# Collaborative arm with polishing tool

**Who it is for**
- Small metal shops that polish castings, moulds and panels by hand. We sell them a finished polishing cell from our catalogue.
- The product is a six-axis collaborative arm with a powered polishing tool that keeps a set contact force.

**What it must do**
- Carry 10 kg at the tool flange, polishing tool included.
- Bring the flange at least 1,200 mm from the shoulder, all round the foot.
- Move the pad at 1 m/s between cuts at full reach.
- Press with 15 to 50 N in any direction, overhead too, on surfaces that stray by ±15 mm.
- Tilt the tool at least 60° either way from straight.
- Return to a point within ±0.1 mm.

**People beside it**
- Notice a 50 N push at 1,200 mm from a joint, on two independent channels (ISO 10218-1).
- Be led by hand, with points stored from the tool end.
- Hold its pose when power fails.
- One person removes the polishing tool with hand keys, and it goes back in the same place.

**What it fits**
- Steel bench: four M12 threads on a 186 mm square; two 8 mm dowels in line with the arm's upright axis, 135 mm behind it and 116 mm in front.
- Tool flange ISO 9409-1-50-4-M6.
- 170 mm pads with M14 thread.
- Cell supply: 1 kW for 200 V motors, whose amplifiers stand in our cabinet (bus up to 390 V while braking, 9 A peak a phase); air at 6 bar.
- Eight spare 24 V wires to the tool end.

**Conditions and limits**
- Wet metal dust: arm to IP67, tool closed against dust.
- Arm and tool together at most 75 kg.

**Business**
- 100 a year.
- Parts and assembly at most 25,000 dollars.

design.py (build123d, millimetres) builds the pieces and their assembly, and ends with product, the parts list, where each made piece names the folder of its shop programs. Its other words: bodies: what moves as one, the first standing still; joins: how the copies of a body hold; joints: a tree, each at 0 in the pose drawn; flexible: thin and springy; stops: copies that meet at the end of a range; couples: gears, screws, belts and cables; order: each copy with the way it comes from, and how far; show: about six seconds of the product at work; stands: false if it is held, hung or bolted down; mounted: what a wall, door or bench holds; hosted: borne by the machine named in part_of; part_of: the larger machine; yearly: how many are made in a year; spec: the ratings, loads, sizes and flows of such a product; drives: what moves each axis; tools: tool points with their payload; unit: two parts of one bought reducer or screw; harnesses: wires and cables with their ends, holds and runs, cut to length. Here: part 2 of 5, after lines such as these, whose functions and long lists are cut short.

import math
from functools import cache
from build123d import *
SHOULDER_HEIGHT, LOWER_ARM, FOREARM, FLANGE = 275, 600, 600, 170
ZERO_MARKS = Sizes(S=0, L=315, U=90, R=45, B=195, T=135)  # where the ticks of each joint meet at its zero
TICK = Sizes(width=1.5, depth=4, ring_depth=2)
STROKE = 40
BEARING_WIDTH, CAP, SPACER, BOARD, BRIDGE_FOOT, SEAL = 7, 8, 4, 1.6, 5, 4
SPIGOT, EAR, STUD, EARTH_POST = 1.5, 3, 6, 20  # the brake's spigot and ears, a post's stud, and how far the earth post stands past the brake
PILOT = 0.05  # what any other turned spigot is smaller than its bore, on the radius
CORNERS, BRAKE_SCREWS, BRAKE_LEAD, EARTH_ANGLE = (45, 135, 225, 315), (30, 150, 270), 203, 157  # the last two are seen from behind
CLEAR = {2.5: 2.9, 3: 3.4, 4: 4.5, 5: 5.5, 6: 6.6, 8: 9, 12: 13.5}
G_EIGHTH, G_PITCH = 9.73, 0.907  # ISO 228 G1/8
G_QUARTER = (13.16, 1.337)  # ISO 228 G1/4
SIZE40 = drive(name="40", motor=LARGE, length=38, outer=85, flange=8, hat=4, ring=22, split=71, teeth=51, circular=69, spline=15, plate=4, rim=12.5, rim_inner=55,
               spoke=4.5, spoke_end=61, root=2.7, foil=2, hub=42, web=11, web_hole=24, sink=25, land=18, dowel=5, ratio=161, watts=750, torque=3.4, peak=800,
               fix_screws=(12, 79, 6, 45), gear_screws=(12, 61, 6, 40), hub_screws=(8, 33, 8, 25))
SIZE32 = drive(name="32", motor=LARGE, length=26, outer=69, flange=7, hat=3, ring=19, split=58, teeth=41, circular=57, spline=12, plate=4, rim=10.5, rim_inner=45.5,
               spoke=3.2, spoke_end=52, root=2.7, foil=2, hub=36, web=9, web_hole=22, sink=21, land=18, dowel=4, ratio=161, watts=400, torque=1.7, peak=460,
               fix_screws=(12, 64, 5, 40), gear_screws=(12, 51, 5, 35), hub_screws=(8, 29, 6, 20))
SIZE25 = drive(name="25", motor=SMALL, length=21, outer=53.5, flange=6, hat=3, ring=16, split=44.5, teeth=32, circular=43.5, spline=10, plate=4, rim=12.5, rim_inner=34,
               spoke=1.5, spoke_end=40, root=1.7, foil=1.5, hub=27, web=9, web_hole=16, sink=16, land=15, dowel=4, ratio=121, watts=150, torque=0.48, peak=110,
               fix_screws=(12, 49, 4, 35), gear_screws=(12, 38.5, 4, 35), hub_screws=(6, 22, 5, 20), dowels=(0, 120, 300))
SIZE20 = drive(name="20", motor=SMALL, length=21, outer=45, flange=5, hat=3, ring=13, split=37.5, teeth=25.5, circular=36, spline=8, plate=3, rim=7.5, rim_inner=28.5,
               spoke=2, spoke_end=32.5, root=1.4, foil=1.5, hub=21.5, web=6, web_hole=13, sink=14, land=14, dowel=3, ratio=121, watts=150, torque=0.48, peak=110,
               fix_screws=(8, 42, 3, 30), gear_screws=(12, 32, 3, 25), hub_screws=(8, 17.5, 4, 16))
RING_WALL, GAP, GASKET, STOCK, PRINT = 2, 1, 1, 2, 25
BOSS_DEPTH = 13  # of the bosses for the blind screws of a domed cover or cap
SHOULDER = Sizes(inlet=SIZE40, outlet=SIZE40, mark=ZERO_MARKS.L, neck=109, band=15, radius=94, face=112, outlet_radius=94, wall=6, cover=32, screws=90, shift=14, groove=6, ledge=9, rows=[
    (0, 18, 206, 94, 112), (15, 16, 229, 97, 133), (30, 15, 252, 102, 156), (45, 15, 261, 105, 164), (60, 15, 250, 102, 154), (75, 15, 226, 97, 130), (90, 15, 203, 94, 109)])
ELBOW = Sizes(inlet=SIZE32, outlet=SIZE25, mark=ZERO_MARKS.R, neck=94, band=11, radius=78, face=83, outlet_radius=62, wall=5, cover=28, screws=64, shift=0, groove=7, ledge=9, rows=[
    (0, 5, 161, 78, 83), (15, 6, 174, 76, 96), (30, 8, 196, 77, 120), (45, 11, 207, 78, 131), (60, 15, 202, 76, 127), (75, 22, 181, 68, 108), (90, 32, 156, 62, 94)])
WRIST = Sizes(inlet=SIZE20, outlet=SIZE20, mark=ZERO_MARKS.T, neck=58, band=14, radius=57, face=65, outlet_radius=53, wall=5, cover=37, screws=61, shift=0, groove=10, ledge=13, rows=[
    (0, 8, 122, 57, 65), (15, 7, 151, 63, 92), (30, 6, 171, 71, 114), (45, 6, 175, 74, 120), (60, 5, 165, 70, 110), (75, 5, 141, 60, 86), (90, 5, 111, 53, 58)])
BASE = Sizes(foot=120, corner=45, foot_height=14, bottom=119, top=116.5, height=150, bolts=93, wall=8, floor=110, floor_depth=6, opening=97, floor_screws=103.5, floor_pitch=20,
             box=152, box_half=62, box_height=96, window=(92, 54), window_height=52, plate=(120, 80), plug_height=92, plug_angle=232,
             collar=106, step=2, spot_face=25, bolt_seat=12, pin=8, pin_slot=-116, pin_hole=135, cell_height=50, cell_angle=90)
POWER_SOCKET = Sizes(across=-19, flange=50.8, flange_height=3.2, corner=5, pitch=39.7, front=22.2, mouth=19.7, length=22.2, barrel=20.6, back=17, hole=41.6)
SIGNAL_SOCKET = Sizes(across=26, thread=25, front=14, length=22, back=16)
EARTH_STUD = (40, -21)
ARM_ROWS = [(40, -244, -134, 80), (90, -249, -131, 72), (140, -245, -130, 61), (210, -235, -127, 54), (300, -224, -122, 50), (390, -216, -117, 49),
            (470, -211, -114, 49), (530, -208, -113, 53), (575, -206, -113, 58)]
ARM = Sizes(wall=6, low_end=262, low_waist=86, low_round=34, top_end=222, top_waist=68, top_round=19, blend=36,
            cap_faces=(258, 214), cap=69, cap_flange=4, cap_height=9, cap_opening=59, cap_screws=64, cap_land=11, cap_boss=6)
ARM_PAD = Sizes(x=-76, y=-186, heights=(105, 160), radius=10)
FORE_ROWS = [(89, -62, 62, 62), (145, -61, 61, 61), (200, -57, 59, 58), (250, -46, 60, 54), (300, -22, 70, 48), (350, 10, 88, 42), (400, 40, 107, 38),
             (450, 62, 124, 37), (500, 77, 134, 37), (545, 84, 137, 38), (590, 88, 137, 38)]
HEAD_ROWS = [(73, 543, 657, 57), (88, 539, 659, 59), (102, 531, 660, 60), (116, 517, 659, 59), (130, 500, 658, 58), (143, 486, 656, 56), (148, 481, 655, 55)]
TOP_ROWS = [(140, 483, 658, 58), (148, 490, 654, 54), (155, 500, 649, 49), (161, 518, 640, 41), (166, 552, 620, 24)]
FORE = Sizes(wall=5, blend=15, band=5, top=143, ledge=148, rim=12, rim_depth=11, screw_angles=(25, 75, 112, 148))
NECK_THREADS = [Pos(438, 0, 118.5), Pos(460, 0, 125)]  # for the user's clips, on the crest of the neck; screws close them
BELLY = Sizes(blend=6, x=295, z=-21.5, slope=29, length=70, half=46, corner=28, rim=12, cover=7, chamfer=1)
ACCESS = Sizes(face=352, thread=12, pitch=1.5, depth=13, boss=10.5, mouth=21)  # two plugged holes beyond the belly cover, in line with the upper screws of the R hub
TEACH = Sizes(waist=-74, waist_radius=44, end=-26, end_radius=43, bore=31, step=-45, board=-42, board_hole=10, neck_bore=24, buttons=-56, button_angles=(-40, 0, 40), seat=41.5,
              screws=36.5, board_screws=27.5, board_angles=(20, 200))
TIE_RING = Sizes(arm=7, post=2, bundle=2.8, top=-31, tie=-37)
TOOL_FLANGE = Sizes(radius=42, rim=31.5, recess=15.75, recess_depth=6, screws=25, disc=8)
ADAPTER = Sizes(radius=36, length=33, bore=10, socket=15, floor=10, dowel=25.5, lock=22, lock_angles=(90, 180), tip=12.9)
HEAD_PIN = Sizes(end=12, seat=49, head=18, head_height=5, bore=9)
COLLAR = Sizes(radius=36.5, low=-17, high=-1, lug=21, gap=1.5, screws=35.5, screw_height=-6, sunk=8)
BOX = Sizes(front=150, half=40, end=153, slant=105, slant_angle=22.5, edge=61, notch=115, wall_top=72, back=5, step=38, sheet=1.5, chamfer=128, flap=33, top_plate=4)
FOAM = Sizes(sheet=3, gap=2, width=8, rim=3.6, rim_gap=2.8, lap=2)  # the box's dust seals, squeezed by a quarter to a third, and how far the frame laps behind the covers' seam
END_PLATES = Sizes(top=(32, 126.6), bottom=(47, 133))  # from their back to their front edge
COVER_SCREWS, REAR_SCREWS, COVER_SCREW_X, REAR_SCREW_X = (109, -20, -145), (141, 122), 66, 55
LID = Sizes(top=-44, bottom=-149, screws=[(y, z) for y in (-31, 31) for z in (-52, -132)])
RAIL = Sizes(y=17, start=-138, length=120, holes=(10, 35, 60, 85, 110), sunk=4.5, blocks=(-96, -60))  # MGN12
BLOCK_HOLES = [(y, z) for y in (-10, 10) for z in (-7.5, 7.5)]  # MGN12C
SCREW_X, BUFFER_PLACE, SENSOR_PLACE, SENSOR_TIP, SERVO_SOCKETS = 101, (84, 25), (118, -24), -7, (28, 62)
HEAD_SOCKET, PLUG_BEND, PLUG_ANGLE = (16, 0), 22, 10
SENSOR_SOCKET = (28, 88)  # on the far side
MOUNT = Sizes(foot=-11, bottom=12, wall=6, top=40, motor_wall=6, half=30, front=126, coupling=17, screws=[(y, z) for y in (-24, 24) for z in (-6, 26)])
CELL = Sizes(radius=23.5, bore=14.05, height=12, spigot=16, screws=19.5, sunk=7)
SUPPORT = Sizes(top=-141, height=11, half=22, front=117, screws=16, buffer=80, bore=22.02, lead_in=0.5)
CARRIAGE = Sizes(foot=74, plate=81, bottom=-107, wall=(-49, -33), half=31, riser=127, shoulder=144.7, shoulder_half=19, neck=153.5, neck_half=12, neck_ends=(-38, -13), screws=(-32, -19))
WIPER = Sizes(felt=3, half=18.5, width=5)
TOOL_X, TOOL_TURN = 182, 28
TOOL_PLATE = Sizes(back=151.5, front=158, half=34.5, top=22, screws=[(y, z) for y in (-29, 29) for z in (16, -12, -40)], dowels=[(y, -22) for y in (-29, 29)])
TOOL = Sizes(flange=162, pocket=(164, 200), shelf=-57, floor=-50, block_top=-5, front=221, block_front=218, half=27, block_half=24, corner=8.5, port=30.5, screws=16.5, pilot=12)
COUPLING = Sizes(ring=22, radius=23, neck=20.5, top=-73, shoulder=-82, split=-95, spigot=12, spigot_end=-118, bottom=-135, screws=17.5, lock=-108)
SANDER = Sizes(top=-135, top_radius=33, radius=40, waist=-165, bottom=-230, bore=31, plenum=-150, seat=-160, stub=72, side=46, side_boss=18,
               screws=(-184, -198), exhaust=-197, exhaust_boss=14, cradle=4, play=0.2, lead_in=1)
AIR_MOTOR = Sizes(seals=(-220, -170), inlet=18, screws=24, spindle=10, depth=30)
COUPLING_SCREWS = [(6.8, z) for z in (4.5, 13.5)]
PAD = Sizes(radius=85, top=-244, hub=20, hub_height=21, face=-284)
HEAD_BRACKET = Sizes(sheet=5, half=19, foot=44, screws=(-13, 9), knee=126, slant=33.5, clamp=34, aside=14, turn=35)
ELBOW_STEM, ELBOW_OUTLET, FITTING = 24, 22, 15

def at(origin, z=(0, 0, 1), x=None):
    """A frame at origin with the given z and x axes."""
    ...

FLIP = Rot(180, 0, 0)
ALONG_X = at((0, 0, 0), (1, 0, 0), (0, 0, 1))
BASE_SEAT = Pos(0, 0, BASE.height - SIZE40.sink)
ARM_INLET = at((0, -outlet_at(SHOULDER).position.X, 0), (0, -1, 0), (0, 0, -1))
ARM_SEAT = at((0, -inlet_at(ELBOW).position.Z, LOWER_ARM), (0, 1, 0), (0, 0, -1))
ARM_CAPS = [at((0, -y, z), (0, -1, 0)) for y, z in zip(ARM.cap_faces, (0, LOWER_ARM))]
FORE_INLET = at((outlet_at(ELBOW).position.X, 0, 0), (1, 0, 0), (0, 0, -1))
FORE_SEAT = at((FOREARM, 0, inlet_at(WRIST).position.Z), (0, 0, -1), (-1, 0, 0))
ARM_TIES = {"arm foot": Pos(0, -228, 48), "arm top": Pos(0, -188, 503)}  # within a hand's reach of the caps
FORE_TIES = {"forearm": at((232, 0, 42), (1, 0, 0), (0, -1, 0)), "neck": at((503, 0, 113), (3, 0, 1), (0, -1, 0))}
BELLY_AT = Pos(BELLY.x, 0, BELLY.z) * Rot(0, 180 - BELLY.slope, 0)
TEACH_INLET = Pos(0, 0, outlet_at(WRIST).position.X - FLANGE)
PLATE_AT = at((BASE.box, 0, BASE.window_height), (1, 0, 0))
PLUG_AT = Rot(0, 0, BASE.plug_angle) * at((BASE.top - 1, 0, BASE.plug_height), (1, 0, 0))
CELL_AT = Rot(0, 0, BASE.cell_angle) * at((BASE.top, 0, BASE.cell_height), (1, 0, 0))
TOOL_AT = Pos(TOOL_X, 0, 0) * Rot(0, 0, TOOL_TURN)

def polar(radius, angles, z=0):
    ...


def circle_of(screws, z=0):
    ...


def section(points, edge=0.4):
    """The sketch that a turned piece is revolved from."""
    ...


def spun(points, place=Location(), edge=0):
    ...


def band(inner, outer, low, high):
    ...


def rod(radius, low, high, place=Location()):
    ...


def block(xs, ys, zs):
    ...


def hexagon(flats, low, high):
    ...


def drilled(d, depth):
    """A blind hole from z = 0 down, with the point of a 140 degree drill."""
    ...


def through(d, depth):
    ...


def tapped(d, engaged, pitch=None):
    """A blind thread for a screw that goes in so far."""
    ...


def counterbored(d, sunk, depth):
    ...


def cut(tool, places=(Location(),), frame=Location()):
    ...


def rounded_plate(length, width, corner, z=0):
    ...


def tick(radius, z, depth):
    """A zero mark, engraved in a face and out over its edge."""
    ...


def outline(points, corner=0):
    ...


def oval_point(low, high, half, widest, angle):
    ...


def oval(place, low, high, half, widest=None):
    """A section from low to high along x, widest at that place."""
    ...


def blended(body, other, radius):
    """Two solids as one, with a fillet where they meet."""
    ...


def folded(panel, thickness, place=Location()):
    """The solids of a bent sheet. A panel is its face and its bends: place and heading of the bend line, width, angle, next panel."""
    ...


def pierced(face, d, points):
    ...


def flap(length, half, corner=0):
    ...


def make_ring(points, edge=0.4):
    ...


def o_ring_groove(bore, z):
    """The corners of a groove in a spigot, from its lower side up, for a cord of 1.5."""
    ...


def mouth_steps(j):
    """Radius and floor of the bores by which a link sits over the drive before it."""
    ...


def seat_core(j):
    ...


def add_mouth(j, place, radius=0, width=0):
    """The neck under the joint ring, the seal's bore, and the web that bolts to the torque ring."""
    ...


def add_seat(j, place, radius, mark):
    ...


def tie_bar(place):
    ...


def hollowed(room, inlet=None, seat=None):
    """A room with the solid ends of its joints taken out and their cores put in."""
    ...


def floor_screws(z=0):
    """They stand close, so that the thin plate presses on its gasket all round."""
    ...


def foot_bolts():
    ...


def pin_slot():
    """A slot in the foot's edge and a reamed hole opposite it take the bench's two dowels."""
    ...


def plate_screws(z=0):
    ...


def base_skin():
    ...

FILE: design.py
@cache
def base_room():
    b, land = BASE, BASE.height - SIZE40.sink - SIZE40.land
    inner = b.top - b.wall
    room = spun([(0, -PRINT), (b.opening, -PRINT), (b.opening, 19), (inner + 2, 26), (inner, b.height - 11), (SIZE40.outer + 8, b.height - 11), (SIZE40.outer + 7, land + 4),
                 (SIZE40.outer + 3, land), (0, land)])
    box = block((0, b.box - 14), (6 - b.box_half, b.box_half - 6), (21, b.box_height - 7))
    return room + box + spun(seat_core(SIZE40), BASE_SEAT)


def make_base():
    b = BASE
    with BuildPart() as part:
        add(base_skin())
        cut(base_room())
        cut(spun(band(b.collar, b.top, b.height - b.step, b.height)))
        add_seat(SIZE40, BASE_SEAT, SHOULDER.radius, ZERO_MARKS.S)
        cut(rod(b.floor, 0, b.floor_depth))
        cut(tapped(4, 7), [p * FLIP for p in floor_screws(b.floor_depth)])
        cut(rod(b.spot_face / 2, 0, b.foot_height - b.bolt_seat) + through(CLEAR[12], b.bolt_seat), foot_bolts())
        extrude(pin_slot(), b.floor_depth, dir=(0, 0, 1), mode=Mode.SUBTRACT)
        cut(drilled(b.pin + 0.01, 10), [Pos(b.pin_hole, 0) * FLIP])
        extrude(rounded_plate(*b.window, 10).moved(PLATE_AT), -15, mode=Mode.SUBTRACT)
        cut(tapped(4, 8), plate_screws(), PLATE_AT)
        cut(rod(15, 0, 5) + through(16, 12), [PLUG_AT])
        cut(rod(15, 0, 5) + through(20, 12), [CELL_AT])
    return part.part


def floor_face(inner=0):
    face = pierced(Face(Wire.make_circle(BASE.floor - 0.5)), CLEAR[4], [p.position for p in floor_screws()])
    return pierced(face, 2 * inner, [(0, 0)]) if inner else face


def socket_screws(z=0):
    half = POWER_SOCKET.pitch / 2
    return [Pos(x * half, y * half, z) for x in (-1, 1) for y in (-1, 1)]


def socket_holes(face, across=0):
    """The way for the power socket's barrel and its four screws."""
    face = pierced(face, POWER_SOCKET.hole, [(across, 0)])
    return pierced(face, CLEAR[4], [(Pos(across, 0) * p).position for p in socket_screws()])


def socket_flange_face():
    return rounded_plate(POWER_SOCKET.flange, POWER_SOCKET.flange, POWER_SOCKET.corner)


def plate_face(window=False):
    face = pierced(rounded_plate(*BASE.plate, 5), CLEAR[4], [p.position for p in plate_screws()])
    if window:
        return Face(face.outer_wire(), [*face.inner_wires(), rounded_plate(*BASE.window, 10).outer_wire()])
    face = pierced(socket_holes(face, POWER_SOCKET.across), SIGNAL_SOCKET.thread + 0.3, [(SIGNAL_SOCKET.across, 0)])
    return pierced(face, CLEAR[4], [EARTH_STUD])


def make_flat(face, thickness):
    with BuildPart() as part:
        extrude(face, thickness, dir=(0, 0, 1))
    return part.part


def make_power_socket():
    """z = 0 is the face that lies on its gasket."""
    s = POWER_SOCKET
    top = s.flange_height + s.length
    with BuildPart() as part:
        revolve(section([(0, -s.back), (s.barrel, -s.back), (s.barrel, 0), (s.front, 0, 0), (s.front, top), (s.mouth, top), (s.mouth, s.flange_height), (0, s.flange_height)]), Axis.Z)
        extrude(socket_flange_face(), s.flange_height, dir=(0, 0, 1))
        cut(through(CLEAR[4], s.flange_height), socket_screws(s.flange_height))
    return part.part


def make_round_socket(s):
    """A panel socket: z = 0 is the outer face of the panel."""
    return make_ring([(0, -s.back), (s.thread / 2, -s.back), (s.thread / 2, 0), (s.front + 2, 0), (s.front + 2, 3), (s.front, 3), (s.front, s.length), (s.front - 2.5, s.length),
                      (s.front - 2.5, 5), (0, 5)])


def make_cell_holder():
    """The back-up cell comes out by its screw cap."""
    return make_ring([(0, -32), (9, -32), (9, -10), (10, -10), (10, 0), (13, 0), (13, 3), (11.5, 3), (11.5, 14, 1), (0, 14)])


def make_breather():
    with BuildPart() as part:
        revolve(section([(0, -8), (8, -8), (8, 0), (11, 0), (11, 9), (13.5, 9), (13.5, 26, 2), (0, 26)]), Axis.Z)
        add(hexagon(24, 0, 8))
    return part.part


# ---------------------------------------------------------------- lower arm


def barrel(place, radius, start, waist, end, corner, wall=0):
    """One end of the lower arm, about a joint's axis."""
    face = section([(0, start), (radius - wall, start), (radius - wall, start + 20), (waist - wall, end - wall), (0, end - wall)], 0)
    face = face.fillet_2d(corner - wall, [max(face.vertices(), key=lambda v: v.X + 10 * v.Z)])
    face = face.fillet_2d(200, [v for v in face.vertices() if abs(v.Z - start - 20) < 1e-6])
    return Solid.revolve(face, 360, Axis.Z).moved(place)


@cache
def arm_skin(wall=0):
    a, down = ARM, at((0, 0, 0), (0, -1, 0), (0, 0, -1))
    up = at((0, 0, LOWER_ARM), (0, -1, 0))
    low = barrel(down, SHOULDER.outlet_radius, SHOULDER.face + GAP + SHOULDER.band, a.low_waist, a.low_end, a.low_round, wall)
    top = barrel(up, ELBOW.radius, ELBOW.neck + ELBOW.band + GAP, a.top_waist, a.top_end, a.top_round, wall)
    tube = Solid.make_loft([oval(Pos(0, 0, z) * Rot(0, 0, 90), far + wall, near - wall, half - wall) for z, far, near, half in ARM_ROWS])
    return blended(blended(tube, low, a.blend + wall), top, a.blend + wall)


def arm_pads(extra=0):
    """Two bosses on the back for the conduit's holder."""
    p = ARM_PAD
    return [spun([(0, -34), (p.radius + 2, -34), (p.radius, extra), (0, extra)], at((p.x, p.y, z), (-1, 0, 0))) for z in p.heights]


def cap_screws(z=0):
    return polar(ARM.cap_screws, range(30, 360, 60), z)


@cache
def arm_room():
    room = arm_skin(ARM.wall).cut(*[rod(ARM.cap + 14, -ARM.cap_land, 9, cap) for cap in ARM_CAPS], *arm_pads())
    room = room.cut(*map(tie_bar, ARM_TIES.values()), *[rod(ARM.cap_boss, -BOSS_DEPTH, 0, cap * p) for cap in ARM_CAPS for p in cap_screws()])
    room = room.fuse(*[rod(ARM.cap_opening, -BOSS_DEPTH - 2, PRINT, cap) for cap in ARM_CAPS])
    return hollowed(room, (SIZE40, ARM_INLET, SHOULDER.outlet_radius - 3), (SIZE32, ARM_SEAT, ELBOW.radius - 1))


def make_lower_arm():
    with BuildPart() as part:
        add(arm_skin())
        add(arm_pads())
        cut(rod(ARM.cap + 14, 0, 9), ARM_CAPS)
        add(rod(ARM.cap, -ARM.cap_land, 0, ARM_CAPS[1]))
        add(rod(SHOULDER.outlet_radius - RING_WALL, SIZE40.sink + GAP, SIZE40.sink + GAP + SHOULDER.band, ARM_INLET))
        cut(arm_room())
        add_mouth(SIZE40, ARM_INLET)
        add_seat(SIZE32, ARM_SEAT, ELBOW.radius, ZERO_MARKS.U)
        for cap in ARM_CAPS:
            cut(tapped(4, 7), cap_screws(), cap)
        cut(tapped(6, 10), [at((ARM_PAD.x, ARM_PAD.y, z), (-1, 0, 0)) for z in ARM_PAD.heights])
    return part.part


def arm_cap_section():
    """The opening under it passes the elbow drive's board and brake."""
    a, inner = ARM, ARM.cap_opening - 2.5
    return [(0, a.cap_height - 3), (inner - 3.5, a.cap_height - 3), (inner, 0), (a.cap, 0), (a.cap, a.cap_flange), (inner + 3, a.cap_flange), (inner - 1, a.cap_height), (0, a.cap_height)]


def make_arm_cap():
    with BuildPart() as part:
        revolve(section(arm_cap_section()), Axis.Z)
        cut(through(CLEAR[4], ARM.cap_flange), cap_screws(ARM.cap_flange))
    return part.part


def cap_gasket_face():
    return pierced(pierced(Face(Wire.make_circle(ARM.cap)), 2 * ARM.cap_opening, [(0, 0)]), CLEAR[4], [p.position for p in cap_screws()])


# ---------------------------------------------------------------- forearm


def head_oval(row, inset=0, z=None):
    height, back, front, half = row
    return oval(Pos(0, 0, height if z is None else z), back + inset, front - inset, half - inset, FOREARM)


def belly_face(inset=0, z=0):
    return rounded_plate(2 * (BELLY.length - inset), 2 * (BELLY.half - inset), BELLY.corner - inset, z)


def belly_screws(z=0):
    """One in each corner, and one in the middle of each long side."""
    b = BELLY
    inset = b.corner - (b.corner - b.rim / 2) * math.sqrt(0.5)
    return [Pos(x, side * y, z) for x, y in ((inset - b.length, b.half - inset), (0, b.half - b.rim / 2), (b.length - inset, b.half - inset)) for side in (1, -1)]


def access_holes(x):
    """A straight driver reaches the hub's two upper screws through these, and the other four through the belly window."""
    screws = [(FORE_INLET * p).position for p in circle_of(SIZE25.hub_screws)]
    return from_front(x, [(p.Y, p.Z) for p in screws if p.Z > 1])


def top_screws(z=0):
    _, back, front, half = HEAD_ROWS[-2]
    inset = FORE.rim / 2 + 1
    return [Pos(oval_point(back + inset, front - inset, half - inset, FOREARM, side * a) + (0, 0, FORE.top + z)) for a in FORE.screw_angles for side in (1, -1)]


@cache
def fore_skin(wall=0):
    tube = Solid.make_loft([oval(Pos(x, 0, 0) * ALONG_X, low + wall, high - wall, half - wall) for x, low, high, half in FORE_ROWS])
    head = Solid.make_loft([head_oval(row, wall) for row in HEAD_ROWS])
    belly = Solid.make_loft([belly_face(inset + wall, z).outer_wire() for inset, z in ((12, -46), (3, -14), (0, 4))]).moved(BELLY_AT)
    return blended(blended(tube, head, FORE.blend + wall), belly, BELLY.blend + wall)


@cache
def fore_room():
    rim = FORE.top - FORE.rim_depth
    room = fore_skin(FORE.wall).cut(block((400, 700), (-70, 70), (rim, 200)), Solid.extrude(belly_face(-1, -10), (0, 0, 20)).moved(BELLY_AT))
    room = room.cut(*map(tie_bar, FORE_TIES.values()), *[rod(ACCESS.boss, -ACCESS.depth, 40, p) for p in access_holes(ACCESS.face)], *[rod(5.5, -14, 0, p) for p in NECK_THREADS])
    room = room.fuse(Solid.extrude(Face(head_oval(HEAD_ROWS[-2], FORE.rim + 2, rim - 3)), (0, 0, FORE.rim_depth + 3 + PRINT)),
                     Solid.extrude(belly_face(BELLY.rim, -13), (0, 0, 13 + PRINT)).moved(BELLY_AT))
    return hollowed(room, (SIZE25, FORE_INLET, 80), (SIZE20, FORE_SEAT, 62))


def make_forearm():
    with BuildPart() as part:
        add(fore_skin())
        add(rod(ELBOW.outlet_radius - RING_WALL, SIZE25.sink + GAP, SIZE25.sink + GAP + FORE.band, FORE_INLET))
        cut(fore_room())
        cut(block((400, 700), (-70, 70), (FORE.top, 200)))
        cut(Solid.extrude(belly_face(-3), (0, 0, 10)), [BELLY_AT])
        add_mouth(SIZE25, FORE_INLET)
        add_seat(SIZE20, FORE_SEAT, WRIST.radius, ZERO_MARKS.B)
        cut(tapped(4, 6), top_screws())
        cut(tapped(4, 6), belly_screws(), BELLY_AT)
        cut(rod(4.5, 0, 8) + tapped(4, 8), NECK_THREADS)
        cut(drilled(ACCESS.thread + 1, ACCESS.mouth).moved(Pos(0, 0, ACCESS.mouth)) + through(ACCESS.thread, ACCESS.depth + 1), access_holes(ACCESS.face))
    return part.part


@cache
def top_cover_skin():
    return Solid.make_loft([head_oval(row) for row in TOP_ROWS])


@cache
def top_cover_room():
    return Solid.make_loft([head_oval(HEAD_ROWS[-2], inset, z) for inset, z in ((FORE.rim + 4, 138), (FORE.rim + 5, 154))] + [head_oval(TOP_ROWS[-1], 0, 161)], True)


@cache
def make_top_cover():
    """A crown, with a flat ledge round it for the screws."""
    with BuildPart() as part:
        add(top_cover_skin())
        cut(top_cover_room())
        split(bisect_by=Plane.XY.offset(FORE.top + GASKET))
        extrude(Face(head_oval(HEAD_ROWS[-2], -5, FORE.ledge), [head_oval(HEAD_ROWS[-2], FORE.rim, FORE.ledge)]), 20, dir=(0, 0, 1), mode=Mode.SUBTRACT)
        cut(counterbored(4, 20, 23), top_screws(GASKET + 23))
    return part.part


def top_gasket_face():
    return make_top_cover().faces().filter_by(Plane.XY).sort_by(Axis.Z)[0].moved(Pos(0, 0, -FORE.top - GASKET))


def make_belly_cover():
    with BuildPart() as part:
        extrude(belly_face(0.5), BELLY.cover)
        chamfer(part.edges().group_by(Axis.Z)[-1], BELLY.chamfer)
        cut(counterbored(4, 3, BELLY.cover), belly_screws(BELLY.cover))
        extrude(belly_face(BELLY.rim), BELLY.cover - 3, mode=Mode.SUBTRACT)
    return part.part


def belly_gasket_face():
    return pierced(Face(belly_face(0.5).outer_wire(), [belly_face(BELLY.rim).outer_wire()]), CLEAR[4], [p.position for p in belly_screws()])


# ---------------------------------------------------------------- teach ring and flange; z runs along axis 6, x toward the head's top


def teach_ring_section():
    t, j, base = TEACH, SIZE20, TEACH_INLET.position.Z
    (seal, lip), (clear, floor), (pocket, ceiling), (hub, hub_top), (hole, _) = mouth_steps(j)
    face = base + j.sink + GAP
    return [(seal, face), (WRIST.outlet_radius, face), (t.waist_radius, t.waist), (t.end_radius, t.end), (t.bore, t.end), (t.bore, t.step), (t.neck_bore, t.step),
            (t.neck_bore, base + j.web_top), (hole, base + j.web_top), (hole, base + hub_top), (hub, base + hub_top), (hub, base + ceiling), (pocket, base + ceiling),
            (pocket, base + floor + 6), (clear, base + floor), (clear, base + lip), (seal, base + lip)]


def button_places():
    return [Rot(0, 0, a - 90) * at((TEACH.seat, 0, TEACH.buttons), (1, 0, 0)) for a in TEACH.button_angles]


def user_socket_place():
    return Rot(0, 0, 90) * at((TEACH.seat, 0, TEACH.buttons), (1, 0, 0))


def make_teach_ring():
    t, j = TEACH, SIZE20
    with BuildPart() as part:
        revolve(section(teach_ring_section()), Axis.Z)
        cut(through(CLEAR[4], j.web), circle_of(j.hub_screws, j.web_top), TEACH_INLET)
        cut(through(j.dowel + 0.03, j.web), polar(j.hub_screws[1], j.dowels, j.web_top), TEACH_INLET)
        cut(through(8, 33), polar(j.lead, [180], t.step))
        cut(tick(WRIST.outlet_radius - 0.5, -j.sink - GAP, TICK.ring_depth), [Rot(0, 0, WRIST.mark) * FLIP], TEACH_INLET)
        cut(tapped(4, 6), polar(t.screws, range(0, 360, 60), t.end))
        cut(tapped(2.5, 5.4), polar(t.board_screws, t.board_angles, t.step))
        cut(rod(10, 0, 5) + through(12, 20), [*button_places(), user_socket_place()])
    return part.part


def tool_flange_section():
    f, end, spigot = TOOL_FLANGE, TEACH.end, TEACH.bore - PILOT
    return [(0, -10), (19, -10), (19, end + 9), (TEACH.bore - 4, end + 6), (TEACH.bore - 4, end - 5), (spigot, end - 5), *o_ring_groove(spigot, end - 2.5), (spigot, end), (f.radius, end),
            (f.radius, end + f.disc), (f.rim - 0.01, end + f.disc), (f.rim - 0.01, 0), (f.recess + 0.005, 0), (f.recess + 0.005, -f.recess_depth), (0, -f.recess_depth)]

def make_tool_flange():
    f = TOOL_FLANGE
    with BuildPart() as part:
        revolve(section(tool_flange_section()), Axis.Z)
        cut(counterbored(4, 4, f.disc), polar(TEACH.screws, range(0, 360, 60), TEACH.end + f.disc))
        cut(tapped(6, 9), polar(f.screws, CORNERS))
        cut(drilled(6.01, 9), polar(f.screws, [0]))
    return part.part


def make_button_board():
    with BuildPart() as part:
        with BuildSketch():
            Circle(TEACH.bore - 0.4)
            Circle(TEACH.board_hole, mode=Mode.SUBTRACT)
            with Locations(*polar(TEACH.board_screws, TEACH.board_angles)):
                Circle(1.35, mode=Mode.SUBTRACT)
            with Locations((-TEACH.bore, 0)):
                RectangleRounded(18, 9, 2, mode=Mode.SUBTRACT)
        extrude(amount=BOARD)
    return part.part


def make_tie_ring():
    """It lies under the button board, on the same screws; its post stands up through the board, and the harness is tied to it on the axis."""
    t, r = TEACH, TIE_RING
    turn, post = Rot(0, 0, t.board_angles[1]), r.bundle + r.post
    with BuildPart() as part:
        revolve(section(band(t.neck_bore, t.bore - 0.4, t.step, t.board), 0), Axis.Z)
        add(block((r.bundle, t.neck_bore + 1), (-r.arm / 2, r.arm / 2), (t.step, t.board)).moved(turn))
        add(spun([(0, t.board), (r.post, t.board), (r.post, r.top - 2.5), (r.post + 1, r.top - 1.5), (r.post + 1, r.top), (0, r.top)], turn * Pos(post, 0)))
        cut(block((-t.bore, 1.5 - t.neck_bore), (-4.5, 4.5), (t.step, t.board)))
        cut(through(CLEAR[2.5], t.board - t.step), polar(t.board_screws, t.board_angles, t.board))
    return part.part


def make_button():
    return make_ring([(0, -19), (6, -19), (6, 0), (9.8, 0), (9.8, 2.2, 0.8), (7.4, 2.2), (7.4, 1.2), (6.8, 1.2), (6.8, 2.6, 0.8), (0, 2.6)])


def make_user_socket():
    return make_ring([(0, -19), (6, -19), (6, 0), (8.5, 0), (8.5, 3), (7, 3), (7, 9, 1), (0, 9)])


# ---------------------------------------------------------------- head: adapter, frame, carriage and covers


def adapter_section():
    a, spigot = ADAPTER, TOOL_FLANGE.recess - 0.015
    return [(a.bore, -5), (spigot, -5), (spigot, 0), (a.radius, 0), (a.radius, a.length), (a.socket, a.length, 0.8), (a.socket, a.floor), (a.bore, a.floor)]


def head_locks(radius):
    return [Rot(0, 0, a) * at((radius, 0, ADAPTER.lock), (1, 0, 0)) for a in ADAPTER.lock_angles]


def make_adapter():
    a = ADAPTER
    with BuildPart() as part:
        revolve(section(adapter_section()), Axis.Z)
        cut(counterbored(6, 22, a.length), polar(TOOL_FLANGE.screws, CORNERS, a.length))
        cut(drilled(5.98, 8), [Pos(TOOL_FLANGE.screws, 0) * FLIP, Pos(a.dowel, 0, a.length)])
        cut(through(8, a.radius - a.socket + 1), head_locks(a.radius))
    return part.part


def head_pin_section():
    """Two cone screws bear on the flank of its groove nearer the flange, and so draw the head against the adapter."""
    a, p = ADAPTER, HEAD_PIN
    free, tight, floor = a.socket - 0.02, a.socket + 0.03, a.tip - 0.5
    flank = free - floor
    return [(p.bore, p.end), (free, p.end, 1), (free, a.lock - 0.5 - flank), (floor, a.lock - 0.5), (floor, a.lock + 1.5), (free, a.lock + 1.5 + flank), (free, a.length), (tight, a.length + 1),
            (tight, p.seat), (p.head, p.seat), (p.head, p.seat + p.head_height), (p.bore, p.seat + p.head_height)]


def make_head_pin():
    return make_ring(head_pin_section())


def make_cone_screw(d, length):
    """ISO 4027."""
    with BuildPart() as part:
        revolve(section([(0, -length), (d / 8, -length), (d / 2, 3 * d / 8 - length), (d / 2, 0, 0.6), (0, 0)]), Axis.Z)
        cut(hexagon(d / 2, -5, 0))
    return part.part


def collar_screws(y):
    return [at((x, y, COLLAR.screw_height), (0, math.copysign(1, y), 0)) for x in (COLLAR.screws, -COLLAR.screws)]


def make_collar(side):
    """Half of a collar on the flange's rim, for the conduit's bracket; the far half has the threads."""
    c, h = COLLAR, HEAD_BRACKET
    with BuildPart() as part:
        with BuildSketch(Plane.XY.offset(c.low)):
            Circle(c.radius)
            Rectangle(2 * h.foot, 2 * c.lug)
            fillet([v for v in vertices() if abs(v.X) < c.radius], 3.5)
            Circle(TOOL_FLANGE.rim, mode=Mode.SUBTRACT)
        extrude(amount=c.high - c.low)
        split(bisect_by=Plane((0, side * c.gap, 0), z_dir=(0, side, 0)))
        cut(tapped(5, 7), [at((h.foot, side * h.screws[1], h.screws[0]), (1, 0, 0))])
        cut(through(4, c.lug) if side > 0 else counterbored(4, c.sunk, c.lug), collar_screws(side * c.lug))
    return part.part


def from_front(x, points):
    return [at((x, y, z), (1, 0, 0)) for y, z in points]


def from_back(x, points):
    return [at((x, y, z), (-1, 0, 0)) for y, z in points]


def from_sides(half, points):
    return [at((x, side * half, z), (0, side, 0)) for x, z in points for side in (1, -1)]


def rail_screws(holes=RAIL.holes):
    return [(side * RAIL.y, RAIL.start + z) for side in (1, -1) for z in holes]


def block_screws():
    return [(side * RAIL.y + y, middle + z) for side in (1, -1) for middle in RAIL.blocks for y, z in BLOCK_HOLES]


def support_screws():
    return [(side * SUPPORT.screws, SUPPORT.top - SUPPORT.height / 2) for side in (1, -1)]


def end_screws(z):
    return [Pos(BOX.edge - 5, side * (15 if z > 0 else 27), z) for side in (-1, 1)]


def across(x, y, z, corner):
    """A pocket that is milled along x."""
    face = rounded_plate(y[1] - y[0], z[1] - z[0], corner).moved(at((x[0], sum(y) / 2, sum(z) / 2), (1, 0, 0)))
    return Solid.extrude(face, (x[1] - x[0], 0, 0))


def make_frame():
    b, back, half, top = BOX, ADAPTER.length, BOX.half - BOX.sheet, BOX.end - BOX.top_plate
    with BuildPart() as part:
        add(block((back, b.edge), (-half, half), (-b.end, top)))
        cut(block((back, b.edge - 12), (-half, half), (b.step - FOAM.gap, top)))
        for wall in ((-half, 7 - half), (half - 7, half)):
            add(block((b.edge, b.wall_top + FOAM.lap), wall, (FOAM.gap - b.end, top)))
        add(block((b.edge, b.edge + 1.5), (6.02 - RAIL.y, RAIL.y - 6.02), (RAIL.start, RAIL.start + RAIL.length - 4)))  # the rails' shoulder
        cut(across((back, b.edge - 12), (-25, 25), (LID.bottom + 20, LID.top - 6), 7))
        cut(across((b.edge - 12, b.edge), (-22, 22), (b.step + 12, top - 16), 7))  # the way for the servo's cables
        cut(through(2 * HEAD_PIN.head + 1, b.edge - HEAD_PIN.seat) + through(2 * ADAPTER.socket, b.edge - back), from_front(b.edge, [(0, 0)]))
        cut(drilled(6.03, 8), from_back(back, [(0, ADAPTER.dowel)]))
        cut(tapped(3, 6.5), from_front(b.edge, rail_screws()))
        cut(tapped(4, 7), from_front(b.edge, support_screws()))
        cut(tapped(5, 8), from_front(b.edge, MOUNT.screws))
        cut(tapped(4, 7), from_back(back, LID.screws))
        cut(through(4, 7), from_sides(half, [(COVER_SCREW_X, z) for z in COVER_SCREWS]))
        cut(tapped(4, 6.5), from_sides(half, [(REAR_SCREW_X, z) for z in REAR_SCREWS]))
        cut(tapped(4, 6), [p * FLIP for p in end_screws(-b.end)])
        cut(tapped(4, 6), end_screws(top))
    return part.part


def unit_screws(z=0):
    return polar(17.5, CORNERS, z)


def cell_screws(z=0):
    return polar(CELL.screws, range(0, 360, 90), z)


def servo_screws():
    return [Pos(SCREW_X, 0) * p for p in polar(23, (45, 225))]


def make_servo_mount():
    """The servo stands on its upper wall; the load cell, with the screw's thrust bearing in it, hangs under the lower one."""
    m, floor = MOUNT, MOUNT.bottom + MOUNT.wall
    with BuildPart() as part:
        add(block((BOX.edge, BOX.edge + 8), (-m.half, m.half), (m.foot, m.top)))
        add(block((BOX.edge, m.front), (-m.half, m.half), (m.bottom, floor)))
        add(block((BOX.edge, m.front), (-m.half, m.half), (m.top - m.motor_wall, m.top)))
        cut(through(CLEAR[5], 8), from_front(BOX.edge + 8, m.screws))
        cut(through(2 * CELL.spigot + 0.02, m.wall), [Pos(SCREW_X, 0, floor)])
        cut(through(30.02, m.motor_wall), [Pos(SCREW_X, 0, m.top)])
        cut(through(3, m.wall), cell_screws(floor), Pos(SCREW_X, 0))
        cut(through(4, m.motor_wall), servo_screws(), Pos(0, 0, m.top))
        cut(through(4, m.wall), [Pos(*BUFFER_PLACE, floor)])
        cut(through(5, m.wall), [Pos(*SENSOR_PLACE, floor)])
    return part.part


def make_screw_support():
    s = SUPPORT
    with BuildPart() as part:
        add(block((BOX.edge, s.front), (-s.half, s.half), (s.top - s.height, s.top)))
        cut(through(s.bore, BEARING_WIDTH + 0.5) + through(18, s.height), [Pos(SCREW_X, 0, s.top)])  # the bearing floats, so that the load cell takes all the thrust
        chamfer(part.edges().filter_by(GeomType.CIRCLE).sort_by(Axis.Z)[-1], s.lead_in)
        cut(through(4, s.height), [Pos(s.buffer, 0, s.top)])
        cut(counterbored(4, s.front - BOX.edge - 23, s.front - BOX.edge), from_front(s.front, support_screws()))
    return part.part


def nut_screws():
    return [Pos(SCREW_X, y) for y in (-16, 16)]


def make_carriage():
    c = CARRIAGE
    with BuildPart() as part:
        add(block((c.foot, c.plate), (-c.half, c.half), (c.bottom, c.wall[1])))
        add(block((c.foot, c.riser), (-c.half, c.half), c.wall))
        add(block((c.riser, c.shoulder), (-c.shoulder_half, c.shoulder_half), (c.wall[0], c.neck_ends[1])))
        add(block((c.shoulder, c.neck), (-c.neck_half, c.neck_half), c.neck_ends))
        cut(through(CLEAR[3], c.plate - c.foot), from_front(c.plate, block_screws()))
        cut(through(24.04, c.wall[1] - c.wall[0]), [Pos(SCREW_X, 0, c.wall[1])])
        cut(tapped(4, 8), [p * Pos(0, 0, c.wall[0]) * FLIP for p in nut_screws()])
        cut(tapped(5, 11.5), from_front(c.neck, [(0, z) for z in c.screws]))
        cut(tapped(3, 5), from_front(c.shoulder, shield_screws()))
    return part.part


def shield_screws():
    return [(y, sum(CARRIAGE.neck_ends) / 2) for y in (-15.5, 15.5)]


def round_neck(half, beyond, corner):
    """An outline round the carriage's neck, seen from the front."""
    low, high = CARRIAGE.neck_ends
    return rounded_plate(2 * half, high - low + 2 * beyond, corner).moved(Pos(0, (low + high) / 2))


def shield_face():
    """It slides on the wiper inside the cover and shuts the slot over the whole stroke; with the carriage on the lower buffer it has 9 mm to go to the cover's slant."""
    plate, hole = round_neck(WIPER.half + WIPER.width + 1.5, STROKE + 4, 3), round_neck(CARRIAGE.neck_half + 0.4, 0.4, 0.3)
    return pierced(Face(plate.outer_wire(), [hole.outer_wire()]), CLEAR[3], shield_screws())


def wiper_face():
    """A narrow frame of felt, lightly pressed, so that it drags with about 1 N."""
    w, travel = WIPER, STROKE / 2 + 0.5
    return Face(round_neck(w.half + w.width, travel + w.width, w.width).outer_wire(), [round_neck(w.half, travel, 1).outer_wire()])


def head_cover_panels():
    """x runs along the slide, z into the box. Its lower edge stands on the bottom seal. The gaps at its corners are welded shut."""
    b, t = BOX, BOX.sheet
    half, slope, depth, ends = b.half - 2 * t, math.tan(math.radians(b.slant_angle)), b.front - 2 * t, (b.end, b.end - FOAM.gap)

    def side(way):
        high, low = [(end - b.slant) * slope - 2 * t for end in ends]
        points = [(0, -b.slant - 2 * t / slope), (low, -ends[1]), (depth - b.edge, -ends[1]), (depth - b.edge, b.notch), (depth - b.wall_top, b.notch), (depth - b.wall_top, b.end),
                  (high, b.end), (0, b.slant + 2 * t / slope)]
        face = outline([(u, way * v) for u, v in points[::way]])
        return pierced(face, CLEAR[4], [(depth - COVER_SCREW_X, way * z) for z in COVER_SCREWS]), []

    low, high = CARRIAGE.neck_ends
    slot = rounded_plate(high - low + STROKE + 4, 2 * CARRIAGE.neck_half + 2, 1.5).moved(Pos((low + high) / 2, 0))
    front = Face(Face.make_rect(2 * b.slant - 1, 2 * half).outer_wire(), [slot.outer_wire()])
    upper, lower = [(flap(round((end - b.slant) / math.cos(math.radians(b.slant_angle)) - 1), b.half - t - 0.3), []) for end in ends]
    return front, [(b.slant - 0.5, 0, 0, 2 * half, b.slant_angle, upper), (0.5 - b.slant, 0, 180, 2 * half, b.slant_angle, lower),
                   (0, half, 90, 2 * b.slant - 3, 90, side(-1)), (0, -half, -90, 2 * b.slant - 3, 90, side(1))]


def rear_cover_panels():
    """x runs along the slide, z toward the frame. The gaps at its corners are welded shut."""
    b, t = BOX, BOX.sheet
    half, start, low = b.half - 2 * t, b.back + 2 * t, b.step + 2 * t
    middle, length = (low + b.chamfer) / 2, b.chamfer - low

    def side(way):
        points = [(start, b.step), (b.edge - 0.4, b.step), (b.edge - 0.4, b.notch + 0.4), (b.wall_top - 0.4, b.notch + 0.4), (b.wall_top - 0.4, b.end),
                  (b.back + b.end - b.chamfer - 1, b.end), (start, b.chamfer + 2 * t + 1)]
        face = outline([(x - start, way * (z - middle)) for x, z in points[::way]])
        face = pierced(face, 16.3, [(SENSOR_SOCKET[0] - start, way * (SENSOR_SOCKET[1] - middle))] * (way < 0))
        return pierced(face, CLEAR[4], [(REAR_SCREW_X - start, way * (z - middle)) for z in REAR_SCREWS]), []

    slant = pierced(flap(b.flap - 1, b.half - t - 0.3), 16.3, [(HEAD_SOCKET[0], HEAD_SOCKET[1])]), []
    floor = flap(b.edge - 12.5 - start, b.half - t - 0.3), []
    return Face.make_rect(length, 2 * half).moved(Pos(middle, 0)), [
        (b.chamfer, 0, 0, 2 * half, 45, slant), (low, 0, 180, 2 * half, 90, floor), (middle, half, 90, length - 2, 90, side(-1)), (middle, -half, -90, length - 2, 90, side(1))]


def make_bent(panels, thickness):
    with BuildPart() as part:
        add(folded(panels, thickness))
    return part.part


def top_outline(out=0):
    half = BOX.half - BOX.sheet - FOAM.rim_gap + out
    return outline(band(END_PLATES.top[0] - out, END_PLATES.top[1] + out, -half, half), 1.5)


def top_plate_face():
    return pierced(top_outline(), CLEAR[4], [(p.position.X, p.position.Y) for p in end_screws(BOX.end)])


def top_seal_face():
    """It is glued round the top plate's edge, and presses on the sides and slants of both covers."""
    return Face(top_outline(FOAM.rim).outer_wire(), [top_outline().outer_wire()])


def bottom_plate_face():
    return pierced(outline(band(*END_PLATES.bottom, -BOX.half, BOX.half), 2), CLEAR[4], [(p.position.X, p.position.Y) for p in end_screws(-BOX.end)])


def bottom_seal_face():
    """It is glued on the bottom plate, under the frame's walls and the three edges of the cover."""
    back, front, half, inner = BOX.edge, END_PLATES.bottom[1], BOX.half, BOX.half - FOAM.width
    return outline([(back, -half), (front, -half), (front, half), (back, half), (back, inner), (front - FOAM.width, inner), (front - FOAM.width, -inner), (back, -inner)], 1)


def step_seal_face():
    """It is glued on the frame's step, under the floor of the rear cover."""
    return outline(band(ADAPTER.length, BOX.edge - 12, -BOX.half, BOX.half), 1)


def lid_face():
    half = BOX.half - BOX.sheet
    return pierced(outline([(-half, LID.bottom), (half, LID.bottom), (half, LID.top), (-half, LID.top)], 3), CLEAR[4], LID.screws)


# ---------------------------------------------------------------- head: bought pieces of the slide


def make_rail():
    with BuildPart() as part:
        add(block((0, 8), (-6, 6), (0, RAIL.length)))
        cut(spun([(0, 0), (3, 0), (3, -RAIL.sunk), (1.75, -RAIL.sunk), (1.75, -8), (0, -8)]), from_front(8, [(0, z) for z in RAIL.holes]))
    return part.part


def make_rail_block():
    with BuildPart() as part:
        add(block((3, 13), (-13.5, 13.5), (-17.5, 17.5)))
        cut(block((0, 8.03), (-6.03, 6.03), (-18, 18)))
        cut(through(3, 3.5), from_front(13, BLOCK_HOLES))
    return part.part


def make_ball_screw():
    end, shoulder, top = SUPPORT.top - BEARING_WIDTH, MOUNT.bottom - CELL.height - 7, MOUNT.coupling + 7.5
    return make_ring([(0, end), (4, end), (4, SUPPORT.top), (6, SUPPORT.top), (6, shoulder), (4, shoulder), (4, top), (0, top)], 0.3)


def make_ball_nut():
    with BuildPart() as part:
        extrude(rounded_plate(26, 42, 8), -8)
        add(rod(12, -27, 5))
        cut(rod(6.03, -27, 5))
        cut(through(CLEAR[4], 8), [Pos(0, y) for y in (-16, 16)])
    return part.part


def make_thrust_housing():
    with BuildPart() as part:
        extrude(rounded_plate(35, 35, 3), -7)
        add(rod(14, 0, 10))
        cut(rod(7.05, -7, 10))
        cut(through(CLEAR[3], 7), unit_screws())
    return part.part


def make_load_cell():
    """The rails take every moment and side load, and leave it the force along the screw."""
    c = CELL
    with BuildPart() as part:
        revolve(section([(c.bore, 0), (c.radius, 0), (c.radius, c.height), (c.spigot - 0.01, c.height), (c.spigot - 0.01, c.height + 2), (c.bore, c.height + 2)], 0.3), Axis.Z)
        cut(counterbored(3, c.sunk, c.height), [p * FLIP for p in cell_screws()])
        cut(through(3, 6), [p * FLIP for p in unit_screws()])
    return part.part


def make_thrust_sleeve():
    return make_ring(band(4, 7, -7, 14))


def make_servo():
    with BuildPart() as part:
        extrude(rounded_plate(40, 40, 3), 5)
        add(Solid.extrude(outline([(-20, -7), (-7, -20), (7, -20), (20, -7), (20, 7), (7, 20), (-7, 20), (-20, 7)]), (0, 0, 106)))
        add(rod(15, -2.5, 0))
        for z in SERVO_SOCKETS:
            add(block((-27, -20), (-6.5, 6.5), (z - 8, z + 8)))
        cut(rod(4.05, -2.5, 20))
        cut(through(CLEAR[4], 5), polar(23, (45, 225), 5))
    return part.part


def make_servo_shaft():
    return make_ring(band(0, 4, -15, 19.9))


def coupling_screws(y):
    return [at((x, y, z), (0, -1, 0)) for x, z in COUPLING_SCREWS]


def make_shaft_coupling():
    with BuildPart() as part:
        revolve(section(band(4, 9.5, 0, 18)), Axis.Z)
        cut(block((0, 10), (-0.5, 0.5), (0, 18)))
        cut(counterbored(2.5, 7, 10), coupling_screws(-10))
        cut(through(2.5, 10), coupling_screws(0))
    return part.part


def make_buffer(length):
    return make_ring([(0, -STUD), (2, -STUD), (2, 0), (5, 0), (5, length, 1), (0, length)])


def make_home_sensor():
    return make_ring(band(0, 2.5, 0, 28))


def make_head_socket():
    return make_ring([(0, -13), (8, -13), (8, 0), (12, 0), (12, 8), (8, 8), (8, 16), (0, 16)])


def make_sensor_socket():
    return make_ring([(0, -13), (8, -13), (8, 0), (10, 0), (10, 3), (6, 3), (6, 6), (0, 6)])


def make_plug_nut():
    return make_ring([(8, 9), (12, 9), (12, 23), (0, 23), (0, 16), (8, 16)], 0.8)


def make_head_plug():
    with BuildPart() as part:
        revolve(section([(0, 23), (11.5, 23), (11.5, 27), (13, 29), (13, 50, 2), (0, 50)]), Axis.Z)
        revolve(Face(Wire.make_circle(6.5)).moved(Pos(0, 0, 50)), Axis((-PLUG_BEND, 0, 50), (0, -1, 0)), PLUG_ANGLE)
    return part.part


def plug_mouth():
    return Pos(-PLUG_BEND, 0, 50) * Rot(0, -PLUG_ANGLE, 0) * Pos(PLUG_BEND, 0, 0)


# ---------------------------------------------------------------- tool bracket, coupling and sander; z along the spindle


def air_port():
    return (TOOL_AT * Pos(TOOL.port, 0)).position


def shelf_screws(z):
    return polar(TOOL.screws, CORNERS, z)


def neck_screws(x):
    return from_front(x, [(0, z) for z in CARRIAGE.screws])


def make_tool_plate():
    """The carriage's neck lies in a groove of its back, which takes the twist of the pad's drag."""
    p, groove = TOOL_PLATE, CARRIAGE.neck_half + 0.03
    with BuildPart() as part:
        add(block((p.back, p.front), (-p.half, p.half), (TOOL.shelf, p.top)))
        cut(block((p.back, CARRIAGE.neck), (-groove, groove), (TOOL.shelf, p.top)))
        cut(through(CLEAR[5], p.front - CARRIAGE.neck), neck_screws(p.front))
        cut(through(4, p.front - p.back), from_front(p.front, p.screws))
        cut(through(3.98, p.front - p.back), from_front(p.front, p.dowels))
    return part.part


def make_tool_bracket():
    t, p, port, flare = TOOL, TOOL_PLATE, air_port(), TOOL.floor + 6.5
    with BuildPart() as part:
        add(block((p.front, t.flange), (1 - p.half, p.half - 1), (t.shelf, p.top)))
        add(block((p.front, t.front), (-t.half, t.half), (t.shelf, t.floor)))
        add(block((p.front, t.block_front), (-t.half, t.half), (t.shelf, flare)))
        cut(rod(t.corner, 0, t.block_front - t.flange), from_front(t.flange, [(side * (t.block_half + t.corner), flare) for side in (1, -1)]))
        add(block((p.front, t.block_front), (-t.block_half, t.block_half), (t.shelf, t.block_top)))
        extrude(outline([(x, y, t.floor) for x, y in band(*t.pocket, -19, 19)], t.corner), t.block_top - t.floor, dir=(0, 0, 1), mode=Mode.SUBTRACT)
        cut(through(CLEAR[4], t.flange - p.front), from_front(t.flange, p.screws))
        cut(through(4.03, t.flange - p.front), from_front(t.flange, p.dowels))
        cut(through(10, t.pocket[0] - p.front), neck_screws(t.pocket[0]))  # room for the heads of the plate's screws
        cut(through(2 * t.pilot, t.floor - t.shelf), [Pos(TOOL_X, 0, t.floor)])
        cut(through(CLEAR[4], t.floor - t.shelf), shelf_screws(t.floor), Pos(TOOL_X, 0))
        cut(tapped(G_EIGHTH, 6, G_PITCH) + drilled(6, t.block_top - 9 - t.shelf + 2), [Pos(port.X, port.Y, t.shelf) * FLIP])  # air passage
        cut(tapped(G_EIGHTH, 6, G_PITCH) + drilled(6, t.block_half + port.Y), [at((port.X, -t.block_half, t.block_top - 11), (0, -1, 0))])
    return part.part


def coupling_head_section():
    c, spigot, pilot, top = COUPLING, COUPLING.spigot - 0.02, TOOL.pilot - PILOT, TOOL.shelf
    return [(0, c.spigot_end), (spigot, c.spigot_end, 1), (spigot, c.lock - 4), (spigot - 1, c.lock - 3), (spigot - 1, c.lock + 3), (spigot, c.lock + 4), (spigot, c.split),
            (c.radius, c.split, 0.8), (c.radius, c.shoulder), (c.neck, c.shoulder), (c.neck, c.top), (c.ring, c.top, 0), (c.ring, top), (pilot, top), (pilot, top + 3), (10, top + 3),
            (10, c.shoulder), (0, c.shoulder)]


def make_coupling_head():
    with BuildPart() as part:
        revolve(section(coupling_head_section()), Axis.Z)
        cut(tapped(4, 9), shelf_screws(TOOL.shelf))
        cut(drilled(3.98, 8), [p * FLIP for p in polar(COUPLING.screws, [TOOL_TURN], COUPLING.split)])  # its dowel lines the air fittings up
    return part.part


def coupling_socket_section():
    c = COUPLING
    grooves = [p for z in (c.lock - 14, c.lock + 5) for p in ((c.radius, z, 0), (c.radius - 0.8, z), (c.radius - 0.8, z + 1.5), (c.radius, z + 1.5, 0))]
    return [(c.spigot, c.bottom), (c.radius, c.bottom), *grooves, (c.radius, c.split, 0.8), (c.spigot, c.split, 0.8)]


def lock_places(radius):
    return [Rot(0, 0, a) * at((radius, 0, COUPLING.lock), (1, 0, 0)) for a in (90, 270)]


def make_coupling_socket():
    c = COUPLING
    with BuildPart() as part:
        revolve(section(coupling_socket_section()), Axis.Z)
        cut(counterbored(4, 22, c.split - c.bottom), polar(c.screws, CORNERS, c.split))
        cut(through(6, c.radius - c.spigot + 1), lock_places(c.radius))
        cut(drilled(4.1, 6), [Pos(c.screws, 0, c.split)])
    return part.part


def cradle_screws(out=0, play=0):
    s = SANDER
    return [at((way[0] * (reach + out), way[1] * (reach + out), z), (*way, 0)) for way, reach in (((1, 0), s.stub), ((0, 1), s.side + play), ((0, -1), s.side + play)) for z in s.screws]


@cache
def sander_skin(extra=0):
    """Extra is the casting's stock on the faces that are machined."""
    s, middle = SANDER, sum(SANDER.screws) / 2
    with BuildPart() as part:
        revolve(section([(0, s.bottom - extra), (s.radius - 2, s.bottom - extra), (s.radius, s.bottom + 8), (s.radius, s.waist), (s.top_radius + 4, s.top - 12), (s.top_radius, s.top + extra), (0, s.top + extra)], 0), Axis.Z)
        add(spun([(0, s.waist - 8), (8, s.waist - 8), (8, s.top + extra), (0, s.top + extra)], Pos(TOOL.port + 1, 0)))
        stub = [(-14, -22), (0, -27), (14, -22), (15, 0), (14, 22), (0, 27), (-14, 22), (-15, 0)]
        loft([outline([(x, y * wide, middle + z * high) for y, z in stub], 4) for x, wide, high in ((25, 1.5, 1), (s.stub + extra, 1, 0.7))])
        for side in (1, -1):
            add(spun([(0, 30), (s.side_boss + 1, 30), (s.side_boss - extra / (s.side - 30), s.side + extra), (0, s.side + extra)], at((0, 0, middle), (0, side, 0))))
        add(rod(s.exhaust_boss, 30, s.radius + 3 + extra, at((0, 0, s.exhaust), (-1, 0, 0))))
    return part.part


def sander_steps():
    s = SANDER
    return [(s.bore + 0.02, s.seat), (s.bore - 1.5, s.plenum)]


def exhaust_recess(inner):
    """A cored ring with sloping flanks, so that the motor's upper O-ring passes the exhaust port without touching its edge."""
    s, outer = SANDER, SANDER.bore + 1.5
    half, flank = G_QUARTER[0] / 2 + 1, 2 * (outer - inner)
    return spun([(0, s.exhaust - half - flank), (inner, s.exhaust - half - flank), (outer, s.exhaust - half), (outer, s.exhaust + half), (inner, s.exhaust + half + flank), (0, s.exhaust + half + flank)])


def make_sander_housing():
    s = SANDER
    with BuildPart() as part:
        add(sander_skin())
        for radius, top in sander_steps():
            cut(rod(radius, s.bottom, top))
        bore, _ = sander_steps()[0]
        cut(spun([(0, s.bottom), (bore + s.lead_in, s.bottom), (bore, s.bottom + s.lead_in), (0, s.bottom + s.lead_in)]))  # lead-in for the motor's O-rings
        cut(exhaust_recess(s.bore - 1))
        cut(tapped(4, 7), polar(COUPLING.screws, CORNERS, s.top))
        cut(tapped(G_EIGHTH, 6, G_PITCH) + drilled(7, 23), [Pos(TOOL.port, 0, s.top)])
        cut(through(G_QUARTER[0], 14), [at((-s.radius - 3, 0, s.exhaust), (-1, 0, 0))])
        cut(tapped(5, 8), cradle_screws())
    return part.part


def air_motor_screws(z):
    return [p * FLIP for p in polar(AIR_MOTOR.screws, (60, 180, 300), z)]


def make_air_motor():
    """A cartridge with its own gear, spindle bearings and seals. Air enters at its top, and leaves by the groove between its two O-rings."""
    s, m, radius, top = SANDER, AIR_MOTOR, SANDER.bore - 0.02, SANDER.seat - 0.5
    low, high = s.exhaust - 7, s.exhaust + 7
    with BuildPart() as part:
        revolve(section([(0, top), (0, s.bottom + m.depth), (m.spindle + 0.05, s.bottom + m.depth), (m.spindle + 0.05, s.bottom), (radius, s.bottom), *o_ring_groove(radius, m.seals[0]),
                         (radius, low), (radius - 3, low), (radius - 3, high), (radius, high), *o_ring_groove(radius, m.seals[1]), (radius, top, 1)]), Axis.Z)
        cut(through(10, 10), [Pos(m.inlet, 0, top)])
        cut(through(4, 8), air_motor_screws(s.bottom))
    return part.part


def make_air_spindle():
    radius, top = AIR_MOTOR.spindle, SANDER.bottom + AIR_MOTOR.depth - 0.1
    with BuildPart() as part:
        revolve(section([(0, PAD.top - 18), (7, PAD.top - 18, 1.2), (7, PAD.top), (radius, PAD.top), (radius, top), (0, top)]), Axis.Z)  # M14 for the pad
        for side in (1, -1):
            cut(block((-11, 11), sorted((side * 8.5, side * 11)), (PAD.top, PAD.top + 5)))
    return part.part


def cradle_panels():
    """It carries the thrust of the air on the motor, 1.8 kN. Its side tabs go over the housing's milled bosses with play for the scatter of the bends, and their screws draw them in."""
    s, t = SANDER, SANDER.cradle
    reach, side = s.stub - t, s.side + s.play - t
    with BuildSketch() as floor:
        Circle(s.radius + 2)
        Rectangle(28, 2 * side)
        Rectangle(reach, 30, align=(Align.MIN, Align.CENTER))
        Circle(12.5, mode=Mode.SUBTRACT)
        with Locations(*[p.position for p in air_motor_screws(0)]):
            Circle(CLEAR[4] / 2, mode=Mode.SUBTRACT)
    holes = [(z - s.bottom - t, 0) for z in s.screws]
    tab = lambda half, corner: (pierced(flap(holes[0][0] + 11, half, corner), CLEAR[5], holes), [])
    return floor.sketch.face(), [(reach, 0, 0, 30, 90, tab(15, 3)), (0, side, 90, 28, 90, tab(14, 12)), (0, -side, -90, 28, 90, tab(14, 12))]


def make_pad():
    p = PAD
    return make_ring([(0, p.face), (p.radius, p.face), (p.radius, p.face + 3), (55, p.face + 13), (p.hub + 5, p.face + 25), (p.hub, p.face + 26), (p.hub, p.top - p.hub_height),
                      (0, p.top - p.hub_height)], 0.8)


def make_pad_hub():
    return make_ring(band(7, PAD.hub, PAD.top - PAD.hub_height, PAD.top), 0.8)


def make_abrasive():
    return make_ring(band(0, PAD.radius, -1, 0), 0)


def make_fitting():
    """A push-in fitting, ISO 228 G1/8."""
    with BuildPart() as part:
        revolve(section([(3, -6), (G_EIGHTH / 2, -6), (G_EIGHTH / 2, 0), (6.4, 0), (6.4, FITTING), (3, FITTING)]), Axis.Z)
        add(hexagon(13, 0, 4) - rod(3, 0, 4))
    return part.part


def make_elbow_fitting():
    outlet = at((0, 0, ELBOW_STEM), (-1, 0, 0))
    with BuildPart() as part:
        add(rod(G_EIGHTH / 2, -6, 0))
        add(hexagon(13, 0, 5))
        add(rod(6, 5, ELBOW_STEM))
        add(rod(7.5, -8, ELBOW_OUTLET, outlet))
        cut(rod(3, -6, ELBOW_STEM))
        cut(rod(3.5, -4, ELBOW_OUTLET, outlet))
    return part.part
